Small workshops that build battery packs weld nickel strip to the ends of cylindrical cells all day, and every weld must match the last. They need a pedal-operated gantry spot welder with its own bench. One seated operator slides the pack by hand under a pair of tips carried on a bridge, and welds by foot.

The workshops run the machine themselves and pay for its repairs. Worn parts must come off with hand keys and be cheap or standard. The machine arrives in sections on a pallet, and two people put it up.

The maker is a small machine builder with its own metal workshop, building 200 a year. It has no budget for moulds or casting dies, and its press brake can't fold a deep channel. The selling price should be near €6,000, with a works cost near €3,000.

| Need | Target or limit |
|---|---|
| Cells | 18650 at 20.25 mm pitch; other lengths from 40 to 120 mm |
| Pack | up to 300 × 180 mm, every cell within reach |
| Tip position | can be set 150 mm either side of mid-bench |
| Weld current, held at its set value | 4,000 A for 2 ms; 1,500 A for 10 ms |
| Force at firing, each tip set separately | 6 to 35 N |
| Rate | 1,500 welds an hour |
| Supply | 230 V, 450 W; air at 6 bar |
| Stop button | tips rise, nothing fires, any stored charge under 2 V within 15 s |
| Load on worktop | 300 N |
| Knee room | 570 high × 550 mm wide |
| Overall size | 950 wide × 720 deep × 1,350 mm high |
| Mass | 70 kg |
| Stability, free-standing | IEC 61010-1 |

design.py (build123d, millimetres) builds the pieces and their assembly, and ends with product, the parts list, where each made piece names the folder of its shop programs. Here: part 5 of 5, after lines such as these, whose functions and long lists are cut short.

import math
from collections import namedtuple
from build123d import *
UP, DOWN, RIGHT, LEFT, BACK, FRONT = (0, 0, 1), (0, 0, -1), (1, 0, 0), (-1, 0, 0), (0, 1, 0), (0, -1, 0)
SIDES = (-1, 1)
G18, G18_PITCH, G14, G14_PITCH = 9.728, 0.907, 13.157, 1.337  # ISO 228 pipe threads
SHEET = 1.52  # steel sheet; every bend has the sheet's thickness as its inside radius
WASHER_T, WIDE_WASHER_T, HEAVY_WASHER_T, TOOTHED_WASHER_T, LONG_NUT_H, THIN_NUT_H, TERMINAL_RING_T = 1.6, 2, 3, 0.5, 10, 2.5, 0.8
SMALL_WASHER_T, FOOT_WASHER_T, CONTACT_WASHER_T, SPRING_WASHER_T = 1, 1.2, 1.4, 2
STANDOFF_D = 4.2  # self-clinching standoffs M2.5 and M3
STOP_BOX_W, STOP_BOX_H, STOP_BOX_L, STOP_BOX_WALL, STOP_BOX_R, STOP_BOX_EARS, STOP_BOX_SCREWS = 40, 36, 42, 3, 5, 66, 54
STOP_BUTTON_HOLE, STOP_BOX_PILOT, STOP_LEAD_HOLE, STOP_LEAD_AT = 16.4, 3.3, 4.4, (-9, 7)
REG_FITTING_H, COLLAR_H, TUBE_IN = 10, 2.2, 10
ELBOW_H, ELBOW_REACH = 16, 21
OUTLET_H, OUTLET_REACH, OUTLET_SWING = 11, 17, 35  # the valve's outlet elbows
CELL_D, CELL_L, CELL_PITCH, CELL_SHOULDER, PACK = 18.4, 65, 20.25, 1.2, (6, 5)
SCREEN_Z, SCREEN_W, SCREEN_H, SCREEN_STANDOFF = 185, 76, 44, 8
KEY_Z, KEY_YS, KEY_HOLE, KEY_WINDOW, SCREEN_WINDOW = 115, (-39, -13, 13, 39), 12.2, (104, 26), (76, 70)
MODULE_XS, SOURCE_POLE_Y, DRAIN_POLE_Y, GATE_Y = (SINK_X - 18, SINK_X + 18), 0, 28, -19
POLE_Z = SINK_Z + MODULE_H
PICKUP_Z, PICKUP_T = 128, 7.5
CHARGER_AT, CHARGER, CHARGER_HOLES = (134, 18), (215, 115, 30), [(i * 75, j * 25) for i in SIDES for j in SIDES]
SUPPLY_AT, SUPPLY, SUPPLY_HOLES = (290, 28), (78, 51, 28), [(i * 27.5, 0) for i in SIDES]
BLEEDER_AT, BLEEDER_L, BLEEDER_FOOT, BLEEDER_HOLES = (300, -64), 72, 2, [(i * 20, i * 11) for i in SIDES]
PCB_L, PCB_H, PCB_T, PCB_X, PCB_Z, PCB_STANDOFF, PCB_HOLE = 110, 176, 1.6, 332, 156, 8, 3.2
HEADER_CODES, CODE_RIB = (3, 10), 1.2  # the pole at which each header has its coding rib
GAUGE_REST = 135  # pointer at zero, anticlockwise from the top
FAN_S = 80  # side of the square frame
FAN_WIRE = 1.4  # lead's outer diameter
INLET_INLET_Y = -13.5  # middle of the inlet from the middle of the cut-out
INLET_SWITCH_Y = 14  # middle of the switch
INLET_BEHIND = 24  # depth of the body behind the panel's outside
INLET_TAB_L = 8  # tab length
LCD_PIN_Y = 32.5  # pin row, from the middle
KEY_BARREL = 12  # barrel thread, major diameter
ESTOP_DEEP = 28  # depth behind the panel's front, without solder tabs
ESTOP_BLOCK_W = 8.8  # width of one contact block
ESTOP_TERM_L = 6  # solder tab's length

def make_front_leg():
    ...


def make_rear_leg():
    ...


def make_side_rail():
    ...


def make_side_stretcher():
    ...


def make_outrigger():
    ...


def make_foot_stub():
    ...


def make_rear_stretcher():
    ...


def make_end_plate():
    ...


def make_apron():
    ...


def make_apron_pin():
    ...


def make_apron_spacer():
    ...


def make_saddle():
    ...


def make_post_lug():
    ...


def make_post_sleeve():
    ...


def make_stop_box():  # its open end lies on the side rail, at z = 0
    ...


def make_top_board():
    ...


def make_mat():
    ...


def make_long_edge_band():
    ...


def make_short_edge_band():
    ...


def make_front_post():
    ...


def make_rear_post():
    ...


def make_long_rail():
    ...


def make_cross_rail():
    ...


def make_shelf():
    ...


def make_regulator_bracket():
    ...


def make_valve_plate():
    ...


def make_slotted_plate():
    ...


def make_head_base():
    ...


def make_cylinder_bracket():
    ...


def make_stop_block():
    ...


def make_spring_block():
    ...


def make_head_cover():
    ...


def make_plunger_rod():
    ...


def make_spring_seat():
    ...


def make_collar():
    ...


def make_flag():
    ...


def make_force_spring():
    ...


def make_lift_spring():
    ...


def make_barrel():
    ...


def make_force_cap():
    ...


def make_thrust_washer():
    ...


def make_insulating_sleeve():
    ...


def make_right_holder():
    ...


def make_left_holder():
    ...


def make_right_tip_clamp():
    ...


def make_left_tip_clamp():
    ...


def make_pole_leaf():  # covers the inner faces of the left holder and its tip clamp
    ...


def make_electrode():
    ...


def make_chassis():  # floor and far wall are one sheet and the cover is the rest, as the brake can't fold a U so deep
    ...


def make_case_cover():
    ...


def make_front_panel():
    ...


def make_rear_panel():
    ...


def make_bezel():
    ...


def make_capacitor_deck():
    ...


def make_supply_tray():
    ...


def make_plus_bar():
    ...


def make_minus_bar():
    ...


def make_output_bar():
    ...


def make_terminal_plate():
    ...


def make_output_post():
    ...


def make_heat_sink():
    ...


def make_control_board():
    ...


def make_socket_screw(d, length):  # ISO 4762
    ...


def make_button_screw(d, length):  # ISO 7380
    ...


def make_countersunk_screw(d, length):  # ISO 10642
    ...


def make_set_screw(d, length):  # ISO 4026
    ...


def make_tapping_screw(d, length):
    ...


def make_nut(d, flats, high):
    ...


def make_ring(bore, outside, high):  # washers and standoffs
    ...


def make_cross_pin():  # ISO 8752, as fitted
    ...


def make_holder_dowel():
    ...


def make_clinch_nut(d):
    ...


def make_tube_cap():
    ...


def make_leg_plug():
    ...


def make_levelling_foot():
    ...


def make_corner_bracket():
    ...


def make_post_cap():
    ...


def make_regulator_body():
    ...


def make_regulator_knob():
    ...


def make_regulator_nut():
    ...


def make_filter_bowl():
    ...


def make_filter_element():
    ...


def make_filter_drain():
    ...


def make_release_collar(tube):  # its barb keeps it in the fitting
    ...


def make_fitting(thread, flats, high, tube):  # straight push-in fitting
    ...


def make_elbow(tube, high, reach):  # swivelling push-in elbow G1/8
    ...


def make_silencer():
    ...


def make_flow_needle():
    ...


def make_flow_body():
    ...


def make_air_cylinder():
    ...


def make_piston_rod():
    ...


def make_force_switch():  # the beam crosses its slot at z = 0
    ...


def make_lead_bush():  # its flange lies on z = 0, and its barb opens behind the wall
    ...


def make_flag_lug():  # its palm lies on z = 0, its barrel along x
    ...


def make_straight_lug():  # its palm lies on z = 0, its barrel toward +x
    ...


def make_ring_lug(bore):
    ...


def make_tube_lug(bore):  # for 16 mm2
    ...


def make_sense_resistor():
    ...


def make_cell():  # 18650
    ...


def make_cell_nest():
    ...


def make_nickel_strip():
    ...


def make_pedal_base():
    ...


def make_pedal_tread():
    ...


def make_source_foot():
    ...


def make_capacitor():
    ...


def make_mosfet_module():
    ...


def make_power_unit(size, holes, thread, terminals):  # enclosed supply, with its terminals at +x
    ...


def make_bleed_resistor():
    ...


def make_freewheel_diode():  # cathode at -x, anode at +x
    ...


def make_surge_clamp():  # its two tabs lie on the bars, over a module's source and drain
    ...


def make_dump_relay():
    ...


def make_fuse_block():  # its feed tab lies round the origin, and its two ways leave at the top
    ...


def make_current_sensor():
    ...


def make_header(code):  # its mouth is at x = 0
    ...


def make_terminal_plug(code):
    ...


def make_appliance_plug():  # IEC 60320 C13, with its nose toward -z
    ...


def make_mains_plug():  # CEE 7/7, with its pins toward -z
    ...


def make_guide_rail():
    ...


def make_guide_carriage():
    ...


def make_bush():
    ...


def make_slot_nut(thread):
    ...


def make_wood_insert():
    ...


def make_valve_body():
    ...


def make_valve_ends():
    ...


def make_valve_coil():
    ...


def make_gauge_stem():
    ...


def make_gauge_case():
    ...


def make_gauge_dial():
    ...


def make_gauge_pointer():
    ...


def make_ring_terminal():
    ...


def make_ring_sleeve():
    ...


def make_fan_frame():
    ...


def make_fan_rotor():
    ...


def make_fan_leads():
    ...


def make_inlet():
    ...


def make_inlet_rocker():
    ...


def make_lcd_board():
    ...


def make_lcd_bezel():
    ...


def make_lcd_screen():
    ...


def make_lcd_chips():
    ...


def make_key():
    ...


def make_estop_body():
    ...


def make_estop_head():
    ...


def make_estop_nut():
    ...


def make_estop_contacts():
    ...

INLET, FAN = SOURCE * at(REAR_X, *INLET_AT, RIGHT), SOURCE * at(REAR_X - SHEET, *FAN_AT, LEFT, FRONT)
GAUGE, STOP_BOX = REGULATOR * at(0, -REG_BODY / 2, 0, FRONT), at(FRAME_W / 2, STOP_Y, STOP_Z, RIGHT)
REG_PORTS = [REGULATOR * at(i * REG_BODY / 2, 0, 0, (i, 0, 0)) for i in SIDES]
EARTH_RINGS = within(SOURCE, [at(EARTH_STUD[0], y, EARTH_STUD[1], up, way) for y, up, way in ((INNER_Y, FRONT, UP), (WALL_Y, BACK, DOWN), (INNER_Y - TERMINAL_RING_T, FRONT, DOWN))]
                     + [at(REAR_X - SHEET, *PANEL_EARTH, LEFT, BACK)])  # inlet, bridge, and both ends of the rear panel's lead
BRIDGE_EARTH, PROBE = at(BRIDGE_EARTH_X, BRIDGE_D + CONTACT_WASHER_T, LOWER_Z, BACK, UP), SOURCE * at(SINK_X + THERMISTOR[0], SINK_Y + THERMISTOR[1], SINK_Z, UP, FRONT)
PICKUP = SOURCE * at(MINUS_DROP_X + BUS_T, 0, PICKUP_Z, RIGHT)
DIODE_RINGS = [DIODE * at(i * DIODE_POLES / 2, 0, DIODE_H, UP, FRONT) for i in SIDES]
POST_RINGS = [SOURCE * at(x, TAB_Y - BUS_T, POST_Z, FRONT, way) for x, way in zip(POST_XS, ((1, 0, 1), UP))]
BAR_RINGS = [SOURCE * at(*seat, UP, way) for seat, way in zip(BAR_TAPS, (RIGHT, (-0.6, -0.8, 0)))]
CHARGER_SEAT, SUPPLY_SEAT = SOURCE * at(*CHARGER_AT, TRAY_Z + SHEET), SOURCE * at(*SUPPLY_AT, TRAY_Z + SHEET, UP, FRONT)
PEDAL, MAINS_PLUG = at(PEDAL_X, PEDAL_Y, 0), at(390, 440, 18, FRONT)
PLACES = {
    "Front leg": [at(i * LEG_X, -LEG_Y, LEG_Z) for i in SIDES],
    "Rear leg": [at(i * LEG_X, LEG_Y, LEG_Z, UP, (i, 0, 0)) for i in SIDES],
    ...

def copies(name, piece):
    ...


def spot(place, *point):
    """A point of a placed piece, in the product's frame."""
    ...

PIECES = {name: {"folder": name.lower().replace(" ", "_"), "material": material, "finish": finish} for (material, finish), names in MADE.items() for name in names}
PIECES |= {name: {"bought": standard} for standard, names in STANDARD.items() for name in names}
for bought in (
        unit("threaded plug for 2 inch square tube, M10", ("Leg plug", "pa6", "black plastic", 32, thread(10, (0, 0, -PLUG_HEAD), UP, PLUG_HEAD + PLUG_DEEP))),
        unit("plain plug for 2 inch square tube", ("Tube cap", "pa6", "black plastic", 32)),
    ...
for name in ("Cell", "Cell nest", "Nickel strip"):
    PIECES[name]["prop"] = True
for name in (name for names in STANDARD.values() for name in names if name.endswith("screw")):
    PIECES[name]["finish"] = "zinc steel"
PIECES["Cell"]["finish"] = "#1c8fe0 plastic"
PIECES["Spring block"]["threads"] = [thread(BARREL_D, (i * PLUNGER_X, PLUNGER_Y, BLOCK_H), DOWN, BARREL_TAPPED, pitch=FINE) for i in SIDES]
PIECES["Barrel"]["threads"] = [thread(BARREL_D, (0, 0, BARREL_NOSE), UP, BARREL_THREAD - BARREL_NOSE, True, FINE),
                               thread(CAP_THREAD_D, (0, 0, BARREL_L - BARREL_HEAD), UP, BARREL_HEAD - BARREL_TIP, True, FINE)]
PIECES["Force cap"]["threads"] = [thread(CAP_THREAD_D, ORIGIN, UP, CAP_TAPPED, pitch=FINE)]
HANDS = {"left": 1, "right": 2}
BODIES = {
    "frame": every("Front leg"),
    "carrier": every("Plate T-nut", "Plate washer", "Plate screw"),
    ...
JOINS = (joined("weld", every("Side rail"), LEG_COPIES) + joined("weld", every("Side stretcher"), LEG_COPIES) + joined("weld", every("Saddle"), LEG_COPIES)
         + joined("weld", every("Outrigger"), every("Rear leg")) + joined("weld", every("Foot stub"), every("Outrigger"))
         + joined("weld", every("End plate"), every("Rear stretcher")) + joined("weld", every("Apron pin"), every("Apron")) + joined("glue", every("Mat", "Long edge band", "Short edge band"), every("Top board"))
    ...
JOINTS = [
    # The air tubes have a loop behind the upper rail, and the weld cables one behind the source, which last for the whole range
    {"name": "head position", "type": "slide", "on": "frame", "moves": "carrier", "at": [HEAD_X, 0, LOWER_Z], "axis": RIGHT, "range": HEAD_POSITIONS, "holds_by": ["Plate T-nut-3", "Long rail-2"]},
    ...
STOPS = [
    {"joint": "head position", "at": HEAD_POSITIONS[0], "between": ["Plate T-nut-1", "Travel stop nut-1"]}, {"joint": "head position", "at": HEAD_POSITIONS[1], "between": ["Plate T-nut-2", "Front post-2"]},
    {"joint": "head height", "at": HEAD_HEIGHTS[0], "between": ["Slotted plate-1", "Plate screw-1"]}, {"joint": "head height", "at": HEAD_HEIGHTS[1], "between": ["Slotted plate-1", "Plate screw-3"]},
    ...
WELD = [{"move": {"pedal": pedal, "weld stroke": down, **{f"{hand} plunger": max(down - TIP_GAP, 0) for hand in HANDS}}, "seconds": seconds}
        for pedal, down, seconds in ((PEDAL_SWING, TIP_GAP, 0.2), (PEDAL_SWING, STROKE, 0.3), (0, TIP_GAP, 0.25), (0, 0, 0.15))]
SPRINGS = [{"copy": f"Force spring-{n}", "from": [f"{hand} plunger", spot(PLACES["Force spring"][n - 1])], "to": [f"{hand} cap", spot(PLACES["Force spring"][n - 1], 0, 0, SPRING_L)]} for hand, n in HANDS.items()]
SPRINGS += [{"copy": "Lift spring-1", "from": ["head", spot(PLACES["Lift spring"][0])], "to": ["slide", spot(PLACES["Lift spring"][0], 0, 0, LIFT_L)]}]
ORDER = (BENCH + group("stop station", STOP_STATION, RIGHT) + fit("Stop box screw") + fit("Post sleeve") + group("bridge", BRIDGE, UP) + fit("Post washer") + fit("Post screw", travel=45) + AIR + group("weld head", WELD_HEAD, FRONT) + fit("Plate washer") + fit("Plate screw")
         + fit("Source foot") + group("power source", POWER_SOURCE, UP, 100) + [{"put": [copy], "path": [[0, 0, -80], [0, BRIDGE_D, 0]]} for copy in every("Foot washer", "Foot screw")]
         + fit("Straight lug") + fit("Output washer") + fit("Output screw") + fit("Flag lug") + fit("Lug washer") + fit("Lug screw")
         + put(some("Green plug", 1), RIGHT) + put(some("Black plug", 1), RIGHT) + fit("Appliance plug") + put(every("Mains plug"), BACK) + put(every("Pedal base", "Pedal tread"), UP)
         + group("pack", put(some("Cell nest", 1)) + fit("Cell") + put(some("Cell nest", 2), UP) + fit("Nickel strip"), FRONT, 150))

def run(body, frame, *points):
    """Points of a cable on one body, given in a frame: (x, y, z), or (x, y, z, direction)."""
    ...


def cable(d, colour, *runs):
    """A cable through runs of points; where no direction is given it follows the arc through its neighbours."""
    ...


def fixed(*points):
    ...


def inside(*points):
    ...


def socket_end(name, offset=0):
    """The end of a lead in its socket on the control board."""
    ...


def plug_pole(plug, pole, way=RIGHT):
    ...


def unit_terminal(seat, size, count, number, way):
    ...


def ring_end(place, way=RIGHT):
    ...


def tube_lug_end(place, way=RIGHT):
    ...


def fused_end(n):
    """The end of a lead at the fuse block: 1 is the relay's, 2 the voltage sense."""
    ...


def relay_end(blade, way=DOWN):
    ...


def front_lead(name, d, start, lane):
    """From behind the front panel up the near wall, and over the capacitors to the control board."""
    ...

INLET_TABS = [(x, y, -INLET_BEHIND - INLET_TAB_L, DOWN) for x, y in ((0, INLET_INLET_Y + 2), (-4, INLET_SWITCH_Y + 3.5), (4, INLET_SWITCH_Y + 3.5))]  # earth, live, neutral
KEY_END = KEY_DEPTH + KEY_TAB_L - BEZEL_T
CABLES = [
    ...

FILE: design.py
    cable(4, "black", plug_pole(0, 8), fixed((131, 102, 1140, DOWN), (134, 116, 1040), (149, 176, 978), (168, 255, 964), (188, 282, 950), (206, 284, 925), (244, 283, 910, RIGHT), (340, 283, 910), (380, 297, 862), (376, 305, 720),
                                             (372, 300, 676), (366, 262, 659, FRONT)),
          run("frame", STOP_BOX, (STOP_BOX_W / 2, *STOP_LEAD_AT, LEFT), (STOP_BOX_W / 2 - 2 * STOP_BOX_WALL, *STOP_LEAD_AT, LEFT))),
    *[cable(1.5, "black", run("frame", STOP_BOX, (STOP_BOX_W / 2 - 2 * STOP_BOX_WALL, *STOP_LEAD_AT, LEFT), (ESTOP_BLOCK_W / 2, j * 6.7, STOP_BOX_L - ESTOP_DEEP - ESTOP_TERM_L, UP))) for j in SIDES],
    cable(7, "black", run("frame", PLACES["Appliance plug"][0], (0, 0, 42, UP)), fixed((172, 222, 1008), (190, 262, 985), (200, 283, 948), (240, 284, 920), (340, 288, 920), (388, 304, 865), (382, 311, 720), (378, 308, 560), (372, 300, 300), (374, 305, 70), (384, 350, 19)),
          run("frame", MAINS_PLUG, (0, 0, 50, DOWN))),
    cable(3, "green", ring_end(EARTH_RINGS[1]), fixed((62, 272, 960), (35, 282, 958)), ring_end(BRIDGE_EARTH, LEFT)),
    cable(2.5, "green", run("frame", INLET, INLET_TABS[0]), inside((349, 54, 56, BACK), (352, 72, 62)), ring_end(EARTH_RINGS[0], LEFT)),
    cable(2.5, "green", ring_end(EARTH_RINGS[2]), inside((358, 70, 7), (374, 46, 20)), ring_end(EARTH_RINGS[3], LEFT)),
    cable(2.5, "green", ring_end(EARTH_RINGS[0]), inside((361, 71, 75), (362, 68, 120), (356, 68, 180), (344, 66, 212), (322, 66, 232, LEFT), (262, 62, 230)), unit_terminal(CHARGER_SEAT, CHARGER, 9, 9, LEFT)),
    *[cable(2.5, colour, run("frame", INLET, tab), inside((347, 43 + tab[0], 98, UP), (346, 43 + tab[0], 205), (322, 43 + tab[0], 231, LEFT), (266, 43 + tab[0], 229)), unit_terminal(CHARGER_SEAT, CHARGER, 9, n, LEFT))
      for colour, tab, n in zip(("brown", "blue"), INLET_TABS[1:], (7, 8))],
    *[cable(2.5, colour, unit_terminal(CHARGER_SEAT, CHARGER, 9, 7 + k, RIGHT), inside((253, 24 + 9.5 * k, 212 + 3 * k, FRONT), (253, -8, 212 + 3 * k, FRONT), (262 + 4 * k, -26 - 3 * k, 213 + 3 * k)), unit_terminal(SUPPLY_SEAT, SUPPLY, 5, 1 + k, LEFT))
      for k, colour in enumerate(("brown", "blue", "green"))],
    *[cable(2, colour, unit_terminal(SUPPLY_SEAT, SUPPLY, 5, 4 + k, RIGHT), inside((296 + 4 * k, -35, 219)), socket_end("supply", 2.5 * k - 1.25)) for k, colour in enumerate(("black", "red"))],
    cable(3.5, "red", fused_end(1), inside((232, -48, 183), (268, -38, 160), (288, -30, 144)), relay_end("bank")),
    cable(3.5, "red", unit_terminal(CHARGER_SEAT, CHARGER, 9, 1, RIGHT), inside((253, -34, 210, FRONT), (253, -50, 197), (264, -40, 172), (286, -20, 144)), relay_end("charger")),
    cable(2, "grey", unit_terminal(CHARGER_SEAT, CHARGER, 9, 4, RIGHT), inside((248, -12, 220, FRONT), (250, -48, 214), (264, -55, 180), (274, -54, 160)), socket_end("charger")),
    *[cable(1.5, "grey", relay_end(blade, UP), inside((308 + 4 * k, -24, 138 - 3 * k), (290, -52, 141 - 2 * k)), socket_end("bank", 1 + 2 * k)) for k, blade in enumerate(("coil", "coil return"))],
    cable(3.5, "black", unit_terminal(CHARGER_SEAT, CHARGER, 9, 2, RIGHT), inside((260, -30, 205, FRONT), (260, -50, 196), (256, -44, 183), (246, -27, 180)), ring_end(BAR_RINGS[0], LEFT)),
    cable(3, "red", relay_end("resistor", UP), inside((324, -36, 130), (346, -62, 70), (349, -66, 22, DOWN), (BLEEDER_AT[0] + BLEEDER_L / 2, BLEEDER_AT[1], SHEET + 7, LEFT))),
    cable(3, "black", inside((BLEEDER_AT[0] - BLEEDER_L / 2, BLEEDER_AT[1], SHEET + 7, LEFT), (254, -62, 20, UP), (256, -48, 62), (265, -28, 82)), ring_end(BAR_RINGS[1], LEFT)),
    cable(2, "grey", fused_end(2), inside((238, -62, 181), (262, -56, 158), (276, -54, 148)), socket_end("bank", -3)),
    *[cable(7, colour, tube_lug_end(post), tube_lug_end(pole, LEFT)) for colour, post, pole in zip(("red", "black"), POST_RINGS, DIODE_RINGS)],
    *[cable(2.5, colour, run("frame", INLET, (7 * i, INLET_INLET_Y - 2, -INLET_BEHIND - INLET_TAB_L, DOWN), (4 * i, INLET_SWITCH_Y - 3.5, -INLET_BEHIND - INLET_TAB_L, UP))) for i, colour in zip(SIDES, ("brown", "blue"))],
    cable(3, "grey", run("frame", PICKUP, (-10, 0, PICKUP_T / 2, LEFT)), inside((275, -38, 128)), socket_end("current")),
    *[cable(3, "grey", inside((x, GATE_Y, POLE_Z + 2, UP), (x - 3 * k, -28, 103 + 4 * k)), socket_end("gate", 3 - 6 * k)) for k, x in enumerate(MODULE_XS)],
    cable(2, "grey", ring_end(PROBE), inside((303, -68, 62, UP), (298, -54, 88), (288, -55, 100)), socket_end("thermistor")),
    *[cable(FAN_WIRE, colour, run("frame", FAN, (i * FAN_WIRE / 2, -FAN_S / 2 - 12, FAN_WIRE / 2, FRONT)), inside((374, 22, 132 + i), (355, -15, 140 + i), (335 + i, -50, 185), (305, -52, 211 + i)), socket_end("fan", -1.25 * i))
      for i, colour in zip(SIDES, ("red", "black"))],
    front_lead("display", 1, [(SHEET - SCREEN_STANDOFF + 1, -16, SCREEN_Z + LCD_PIN_Y, RIGHT), (12, -30, 216), (24, -52, 212)], (-58, 208)),
    front_lead("keys", 3, [(KEY_END, KEY_YS[0], KEY_Z, RIGHT), (14, -50, 130, UP), (16, -62, 175), (32, -68, 194)], (-70, 197)),
    *[cable(1.5, "grey", inside((KEY_END, a - 2.5, KEY_Z, RIGHT), (KEY_END + 10, (a + b) / 2, KEY_Z, FRONT), (KEY_END, b + 2.5, KEY_Z, LEFT))) for a, b in zip(KEY_YS[1:], KEY_YS)],
]


if __name__ == "__main__":
    assembly = Compound(children=[
        *copies("Front leg", make_front_leg()),  # Front leg
        *copies("Rear leg", make_rear_leg()),  # Rear leg
        *copies("Side rail", make_side_rail()),  # Side rail
        *copies("Side stretcher", make_side_stretcher()),  # Side stretcher
        *copies("Outrigger", make_outrigger()),  # Outrigger
        *copies("Foot stub", make_foot_stub()),  # Foot stub
        *copies("Saddle", make_saddle()),  # Saddle
        *copies("Post lug", make_post_lug()),  # Post lug
        *copies("Leg plug", make_leg_plug()),  # Leg plug
        *copies("Tube cap", make_tube_cap()),  # Tube cap
        *copies("Levelling foot", make_levelling_foot()),  # Levelling foot
        *copies("Rear stretcher", make_rear_stretcher()),  # Rear stretcher
        *copies("End plate", make_end_plate()),  # End plate
        *copies("Stretcher screw", make_socket_screw(8, 12)),  # Stretcher screw
        *copies("Apron", make_apron()),  # Apron
        *copies("Apron pin", make_apron_pin()),  # Apron pin
        *copies("Apron spacer", make_apron_spacer()),  # Apron spacer
        *copies("Top board", make_top_board()),  # Top board
        *copies("Mat", make_mat()),  # Mat
        *copies("Long edge band", make_long_edge_band()),  # Long edge band
        *copies("Short edge band", make_short_edge_band()),  # Short edge band
        *copies("Wood insert", make_wood_insert()),  # Wood insert
        *copies("Top washer", make_ring(6.4, 12, WASHER_T)),  # Top washer
        *copies("Top screw", make_socket_screw(6, 65)),  # Top screw
        *copies("Side top screw", make_socket_screw(6, 16)),  # Side top screw
        *copies("Front post", make_front_post()),  # Front post
        *copies("Rear post", make_rear_post()),  # Rear post
        *copies("Post cap", make_post_cap()),  # Post cap
        *copies("Post sleeve", make_post_sleeve()),  # Post sleeve
        *copies("Post washer", make_ring(8.4, 24, WIDE_WASHER_T)),  # Post washer
        *copies("Post screw", make_socket_screw(8, 40)),  # Post screw
        *copies("Long rail", make_long_rail()),  # Long rail
        *copies("Rail screw", make_socket_screw(8, 45)),  # Rail screw
        *copies("Cross rail", make_cross_rail()),  # Cross rail
        *copies("Corner bracket", make_corner_bracket()),  # Corner bracket
        *copies("Corner screw", make_socket_screw(6, 16)),  # Corner screw
        *copies("Rail T-nut", make_slot_nut(6)),  # Rail T-nut
        *copies("Post T-nut", make_slot_nut(6)),  # Post T-nut
        *copies("Shelf", make_shelf()),  # Shelf
        *copies("Shelf screw", make_countersunk_screw(5, 16)),  # Shelf screw
        *copies("Shelf T-nut", make_slot_nut(5)),  # Shelf T-nut
        *copies("Earth T-nut", make_slot_nut(5)),  # Earth T-nut
        *copies("Contact washer", make_ring(5.1, 16, CONTACT_WASHER_T)),  # Contact washer
        *copies("Bridge earth terminal", make_ring_lug(5.3)),  # Bridge earth terminal
        *copies("Bridge earth washer", make_ring(5.3, 10, SMALL_WASHER_T)),  # Bridge earth washer
        *copies("Bridge earth screw", make_socket_screw(5, 12)),  # Bridge earth screw
        *copies("Travel stop nut", make_slot_nut(6)),  # Travel stop nut
        *copies("Travel stop screw", make_set_screw(6, 10)),  # Travel stop screw
        *copies("Regulator bracket", make_regulator_bracket()),  # Regulator bracket
        *copies("Regulator screw", make_button_screw(6, 12)),  # Regulator screw
        *copies("Regulator T-nut", make_slot_nut(6)),  # Regulator T-nut
        *copies("Regulator body", make_regulator_body()),  # Regulator body
        *copies("Regulator knob", make_regulator_knob()),  # Regulator knob
        *copies("Regulator nut", make_regulator_nut()),  # Regulator nut
        *copies("Filter bowl", make_filter_bowl()),  # Filter bowl
        *copies("Filter element", make_filter_element()),  # Filter element
        *copies("Filter drain", make_filter_drain()),  # Filter drain
        *copies("Gauge stem", make_gauge_stem()),  # Gauge stem
        *copies("Gauge case", make_gauge_case()),  # Gauge case
        *copies("Gauge dial", make_gauge_dial()),  # Gauge dial
        *copies("Gauge pointer", make_gauge_pointer()),  # Gauge pointer
        *copies("Regulator fitting", make_fitting(G14, 15, REG_FITTING_H, 6)),  # Regulator fitting
        *copies("Regulator fitting collar", make_release_collar(6)),  # Regulator fitting collar
        *copies("Valve plate", make_valve_plate()),  # Valve plate
        *copies("Valve plate screw", make_countersunk_screw(5, 16)),  # Valve plate screw
        *copies("Valve T-nut", make_slot_nut(5)),  # Valve T-nut
        *copies("Valve body", make_valve_body()),  # Valve body
        *copies("Valve ends", make_valve_ends()),  # Valve ends
        *copies("Valve coil", make_valve_coil()),  # Valve coil
        *copies("Valve screw", make_socket_screw(3, 25)),  # Valve screw
        *copies("Valve fitting", make_elbow(4, OUTLET_H, OUTLET_REACH)),  # Valve fitting
        *copies("Valve elbow", make_elbow(6, ELBOW_H, ELBOW_REACH)),  # Valve elbow
        *copies("Silencer", make_silencer()),  # Silencer
        *copies("Plate T-nut", make_slot_nut(6)),  # Plate T-nut
        *copies("Plate washer", make_ring(6.4, 17, HEAVY_WASHER_T)),  # Plate washer
        *copies("Plate screw", make_button_screw(6, 20)),  # Plate screw
        *copies("Slotted plate", make_slotted_plate()),  # Slotted plate
        *copies("Head base", make_head_base()),  # Head base
        *copies("Base screw", make_countersunk_screw(5, 16)),  # Base screw
        *copies("Guide rail", make_guide_rail()),  # Guide rail
        *copies("Guide screw", make_socket_screw(3, 10)),  # Guide screw
        *copies("Cylinder bracket", make_cylinder_bracket()),  # Cylinder bracket
        *copies("Bracket screw", make_socket_screw(5, 16)),  # Bracket screw
        *copies("Air cylinder", make_air_cylinder()),  # Air cylinder
        *copies("Cylinder screw", make_socket_screw(4, 40)),  # Cylinder screw
        *copies("Flow control needle", make_flow_needle()),  # Flow control needle
        *copies("Flow control body", make_flow_body()),  # Flow control body
        *copies("Flow control collar", make_release_collar(4)),  # Flow control collar
        *copies("Stop block", make_stop_block()),  # Stop block
        *copies("Stop block screw", make_socket_screw(4, 35)),  # Stop block screw
        *copies("Upper stop screw", make_socket_screw(5, 30)),  # Upper stop screw
        *copies("Lower stop screw", make_socket_screw(5, 20)),  # Lower stop screw
        *copies("Stop lock nut", make_nut(5, 8, THIN_NUT_H)),  # Stop lock nut
        *copies("Guide carriage", make_guide_carriage()),  # Guide carriage
        *copies("Piston rod", make_piston_rod()),  # Piston rod
        *copies("Coupling screw", make_socket_screw(5, 25)),  # Coupling screw
        *copies("Coupling nut", make_nut(5, 8, LONG_NUT_H)),  # Coupling nut
        *copies("Spring block", make_spring_block()),  # Spring block
        *copies("Block screw", make_socket_screw(3, 20)),  # Block screw
        *copies("Bush", make_bush()),  # Bush
        *copies("Force switch", make_force_switch()),  # Force switch
        *copies("Switch screw", make_socket_screw(2.5, 8)),  # Switch screw
        *copies("Lead bush", make_lead_bush()),  # Lead bush
        *copies("Barrel", make_barrel()),  # Barrel
        *copies("Force spring", make_force_spring()),  # Force spring
        *copies("Lift spring", make_lift_spring()),  # Lift spring
        *copies("Lift screw", make_socket_screw(5, 100)),  # Lift screw
        *copies("Force cap", make_force_cap()),  # Force cap
        *copies("Head cover", make_head_cover()),  # Head cover
        *copies("Head cover screw", make_button_screw(3, 6)),  # Head cover screw
        *copies("Plunger rod", make_plunger_rod()),  # Plunger rod
        *copies("Spring seat", make_spring_seat()),  # Spring seat
        *copies("Collar", make_collar()),  # Collar
        *copies("Cross pin", make_cross_pin()),  # Cross pin
        *copies("Flag", make_flag()),  # Flag
        *copies("Flag screw", make_socket_screw(2.5, 6)),  # Flag screw
        *copies("Thrust washer", make_thrust_washer()),  # Thrust washer
        *copies("Insulating sleeve", make_insulating_sleeve()),  # Insulating sleeve
        *copies("Left holder", make_left_holder()),  # Left holder
        *copies("Right holder", make_right_holder()),  # Right holder
        *copies("Left tip clamp", make_left_tip_clamp()),  # Left tip clamp
        *copies("Right tip clamp", make_right_tip_clamp()),  # Right tip clamp
        *copies("Pinch screw", make_socket_screw(3, 16)),  # Pinch screw
        *copies("Holder dowel", make_holder_dowel()),  # Holder dowel
        *copies("Pole leaf", make_pole_leaf()),  # Pole leaf
        *copies("Clamp screw", make_socket_screw(3, 12)),  # Clamp screw
        *copies("Sense terminal", make_ring_terminal()),  # Sense terminal
        *copies("Sense sleeve", make_ring_sleeve()),  # Sense sleeve
        *copies("Sense resistor", make_sense_resistor()),  # Sense resistor
        *copies("Electrode", make_electrode()),  # Electrode
        *copies("Flag lug", make_flag_lug()),  # Flag lug
        *copies("Lug washer", make_ring(6.4, 12, WASHER_T)),  # Lug washer
        *copies("Lug screw", make_button_screw(6, 12)),  # Lug screw
        *copies("Chassis", make_chassis()),  # Chassis
        *copies("Case cover", make_case_cover()),  # Case cover
        *copies("Front panel", make_front_panel()),  # Front panel
        *copies("Bezel", make_bezel()),  # Bezel
        *copies("Rear panel", make_rear_panel()),  # Rear panel
        *copies("Source foot", make_source_foot()),  # Source foot
        *copies("Foot nut", make_clinch_nut(5)),  # Foot nut
        *copies("Chassis nut", make_clinch_nut(3)),  # Chassis nut
        *copies("Diode nut", make_clinch_nut(4)),  # Diode nut
        *copies("Front panel nut", make_clinch_nut(3)),  # Front panel nut
        *copies("Rear panel nut", make_clinch_nut(3)),  # Rear panel nut
        *copies("Deck nut", make_clinch_nut(4)),  # Deck nut
        *copies("Tray nut", make_clinch_nut(3)),  # Tray nut
        *copies("Foot washer", make_ring(5.3, 15, FOOT_WASHER_T)),  # Foot washer
        *copies("Foot screw", make_button_screw(5, 25)),  # Foot screw
        *copies("Panel screw", make_button_screw(3, 6)),  # Panel screw
        *copies("Cover screw", make_button_screw(3, 6)),  # Cover screw
        *copies("Bezel screw", make_tapping_screw(3.5, 13)),  # Bezel screw
        *copies("Display board", make_lcd_board()),  # Display board
        *copies("Display frame", make_lcd_bezel()),  # Display frame
        *copies("Display screen", make_lcd_screen()),  # Display screen
        *copies("Display chips", make_lcd_chips()),  # Display chips
        *copies("Display standoff", make_ring(2.5, STANDOFF_D, SCREEN_STANDOFF)),  # Display standoff
        *copies("Display screw", make_socket_screw(2.5, 6)),  # Display screw
        *copies("Key", make_key()),  # Key
        *copies("Key nut", make_nut(KEY_BARREL, 14, 3)),  # Key nut
        *copies("Stop button body", make_estop_body()),  # Stop button body
        *copies("Stop button head", make_estop_head()),  # Stop button head
        *copies("Stop button contacts", make_estop_contacts()),  # Stop button contacts
        *copies("Stop button nut", make_estop_nut()),  # Stop button nut
        *copies("Stop box", make_stop_box()),  # Stop box
        *copies("Stop box screw", make_tapping_screw(4.2, 13)),  # Stop box screw
        *copies("Capacitor deck", make_capacitor_deck()),  # Capacitor deck
        *copies("Deck screw", make_button_screw(4, 6)),  # Deck screw
        *copies("Capacitor", make_capacitor()),  # Capacitor
        *copies("Capacitor nut", make_nut(12, 18, 6)),  # Capacitor nut
        *copies("Heat sink", make_heat_sink()),  # Heat sink
        *copies("Sink screw", make_button_screw(4, 8)),  # Sink screw
        *copies("MOSFET module", make_mosfet_module()),  # MOSFET module
        *copies("Module screw", make_socket_screw(5, 16)),  # Module screw
        *copies("Thermistor", make_ring_lug(3.2)),  # Thermistor
        *copies("Thermistor screw", make_button_screw(3, 6)),  # Thermistor screw
        *copies("Plus bar", make_plus_bar()),  # Plus bar
        *copies("Minus bar", make_minus_bar()),  # Minus bar
        *copies("Output bar", make_output_bar()),  # Output bar
        *copies("Surge clamp", make_surge_clamp()),  # Surge clamp
        *copies("Bar terminal", make_ring_lug(5.3)),  # Bar terminal
        *copies("Fuse block", make_fuse_block()),  # Fuse block
        *copies("Bar screw", make_socket_screw(5, 10)),  # Bar screw
        *copies("Freewheel diode", make_freewheel_diode()),  # Freewheel diode
        *copies("Diode screw", make_button_screw(4, 8)),  # Diode screw
        *copies("Diode terminal", make_tube_lug(6.4)),  # Diode terminal
        *copies("Diode terminal screw", make_button_screw(6, 8)),  # Diode terminal screw
        *copies("Post terminal", make_tube_lug(8.4)),  # Post terminal
        *copies("Current sensor", make_current_sensor()),  # Current sensor
        *copies("Sensor screw", make_socket_screw(3, 12)),  # Sensor screw
        *copies("Terminal plate", make_terminal_plate()),  # Terminal plate
        *copies("Terminal plate screw", make_button_screw(3, 8)),  # Terminal plate screw
        *copies("Output post", make_output_post()),  # Output post
        *copies("Post rim screw", make_socket_screw(4, 12)),  # Post rim screw
        *copies("Post spring washer", make_ring(8.4, 18, SPRING_WASHER_T)),  # Post spring washer
        *copies("Post bar screw", make_socket_screw(8, 16)),  # Post bar screw
        *copies("Output screw", make_socket_screw(8, 12)),  # Output screw
        *copies("Straight lug", make_straight_lug()),  # Straight lug
        *copies("Output washer", make_ring(8.4, 16, WASHER_T)),  # Output washer
        *copies("Bleed resistor", make_bleed_resistor()),  # Bleed resistor
        *copies("Resistor screw", make_button_screw(3, 6)),  # Resistor screw
        *copies("Supply tray", make_supply_tray()),  # Supply tray
        *copies("Tray screw", make_button_screw(3, 6)),  # Tray screw
        *copies("Dump relay", make_dump_relay()),  # Dump relay
        *copies("Relay screw", make_button_screw(3, 6)),  # Relay screw
        *copies("Charger", make_power_unit(CHARGER, CHARGER_HOLES, 4, 9)),  # Charger
        *copies("Charger screw", make_button_screw(4, 6)),  # Charger screw
        *copies("Control supply", make_power_unit(SUPPLY, SUPPLY_HOLES, 3, 5)),  # Control supply
        *copies("Supply screw", make_button_screw(3, 6)),  # Supply screw
        *copies("Fan frame", make_fan_frame()),  # Fan frame
        *copies("Fan rotor", make_fan_rotor()),  # Fan rotor
        *copies("Fan leads", make_fan_leads()),  # Fan leads
        *copies("Fan screw", make_tapping_screw(4.8, 9.5)),  # Fan screw
        *copies("Mains inlet", make_inlet()),  # Mains inlet
        *copies("Mains rocker", make_inlet_rocker()),  # Mains rocker
        *copies("Inlet screw", make_countersunk_screw(3, 8)),  # Inlet screw
        *copies("Earth terminal", make_ring_lug(4.3)),  # Earth terminal
        *copies("Earth lock washer", make_ring(4.3, 8, TOOTHED_WASHER_T)),  # Earth lock washer
        *copies("Earth screw", make_socket_screw(4, 10)),  # Earth screw
        *copies("Earth nut", make_nut(4, 7, 3.2)),  # Earth nut
        *copies("Control board", make_control_board()),  # Control board
        *copies("Board standoff", make_ring(3, STANDOFF_D, PCB_STANDOFF)),  # Board standoff
        *copies("Board screw", make_button_screw(3, 6)),  # Board screw
        *copies("Header", make_header(HEADER_CODES[0])),  # Header
        *copies("Black header", make_header(HEADER_CODES[1])),  # Black header
        *copies("Green plug", make_terminal_plug(HEADER_CODES[0])),  # Green plug
        *copies("Black plug", make_terminal_plug(HEADER_CODES[1])),  # Black plug
        *copies("Appliance plug", make_appliance_plug()),  # Appliance plug
        *copies("Mains plug", make_mains_plug()),  # Mains plug
        *copies("Pedal base", make_pedal_base()),  # Pedal base
        *copies("Pedal tread", make_pedal_tread()),  # Pedal tread
        *copies("Cell nest", make_cell_nest()),  # Cell nest
        *copies("Cell", make_cell()),  # Cell
        *copies("Nickel strip", make_nickel_strip()),  # Nickel strip
    ])

    product = {
        "name": "Gantry spot welder for cell packs",
        "yearly": 200,
        "pieces": PIECES,
        "bodies": BODIES,
        "joins": JOINS,
        "joints": JOINTS,
        "stops": STOPS,
        "springs": SPRINGS,
        "drives": [{"joint": "weld stroke", "by": ["Air cylinder-1", "Piston rod-1"], "rated": 157, "peak": 188, "speed": 150}],  # bore 20, pushing at 5 and at 6 bar; it pulls with a sixth less
        "tools": [{"on": f"Electrode-{n}", "at": spot(PLACES["Electrode"][n - 1]), "payload_kg": 0.3} for n in HANDS.values()],  # each carries the end of its weld cable
        "cables": CABLES,
        "order": ORDER,
        "show": [{"move": {"air pressure": 720, "gauge": 0.5 * 2 * GAUGE_REST}, "seconds": 0.6},
                 {"move": {"head height": 40}, "seconds": 0.6}, {"move": {"head position": -40}, "seconds": 0.6}, {"move": {"head position": 0}, "seconds": 0.6}, {"move": {"head height": 0}, "seconds": 0.6},
                 *[step for k in range(3) for step in (*WELD, {"move": {"pack": (k + 1) * CELL_PITCH}, "seconds": 0.3})]],
        "carries": [{"on": ["Mat-1"], "newtons": 300}],
        "spec": {"grams": 61000, "volts": 230, "watts": 450,
                 "flows": [{"of": "air", "bar": 6, "in": spot(REG_PORTS[0], 0, 0, REG_FITTING_H - 1), "out": spot(REG_PORTS[1], 0, 0, REG_FITTING_H - 1), "bore": 3.5}]},
    }
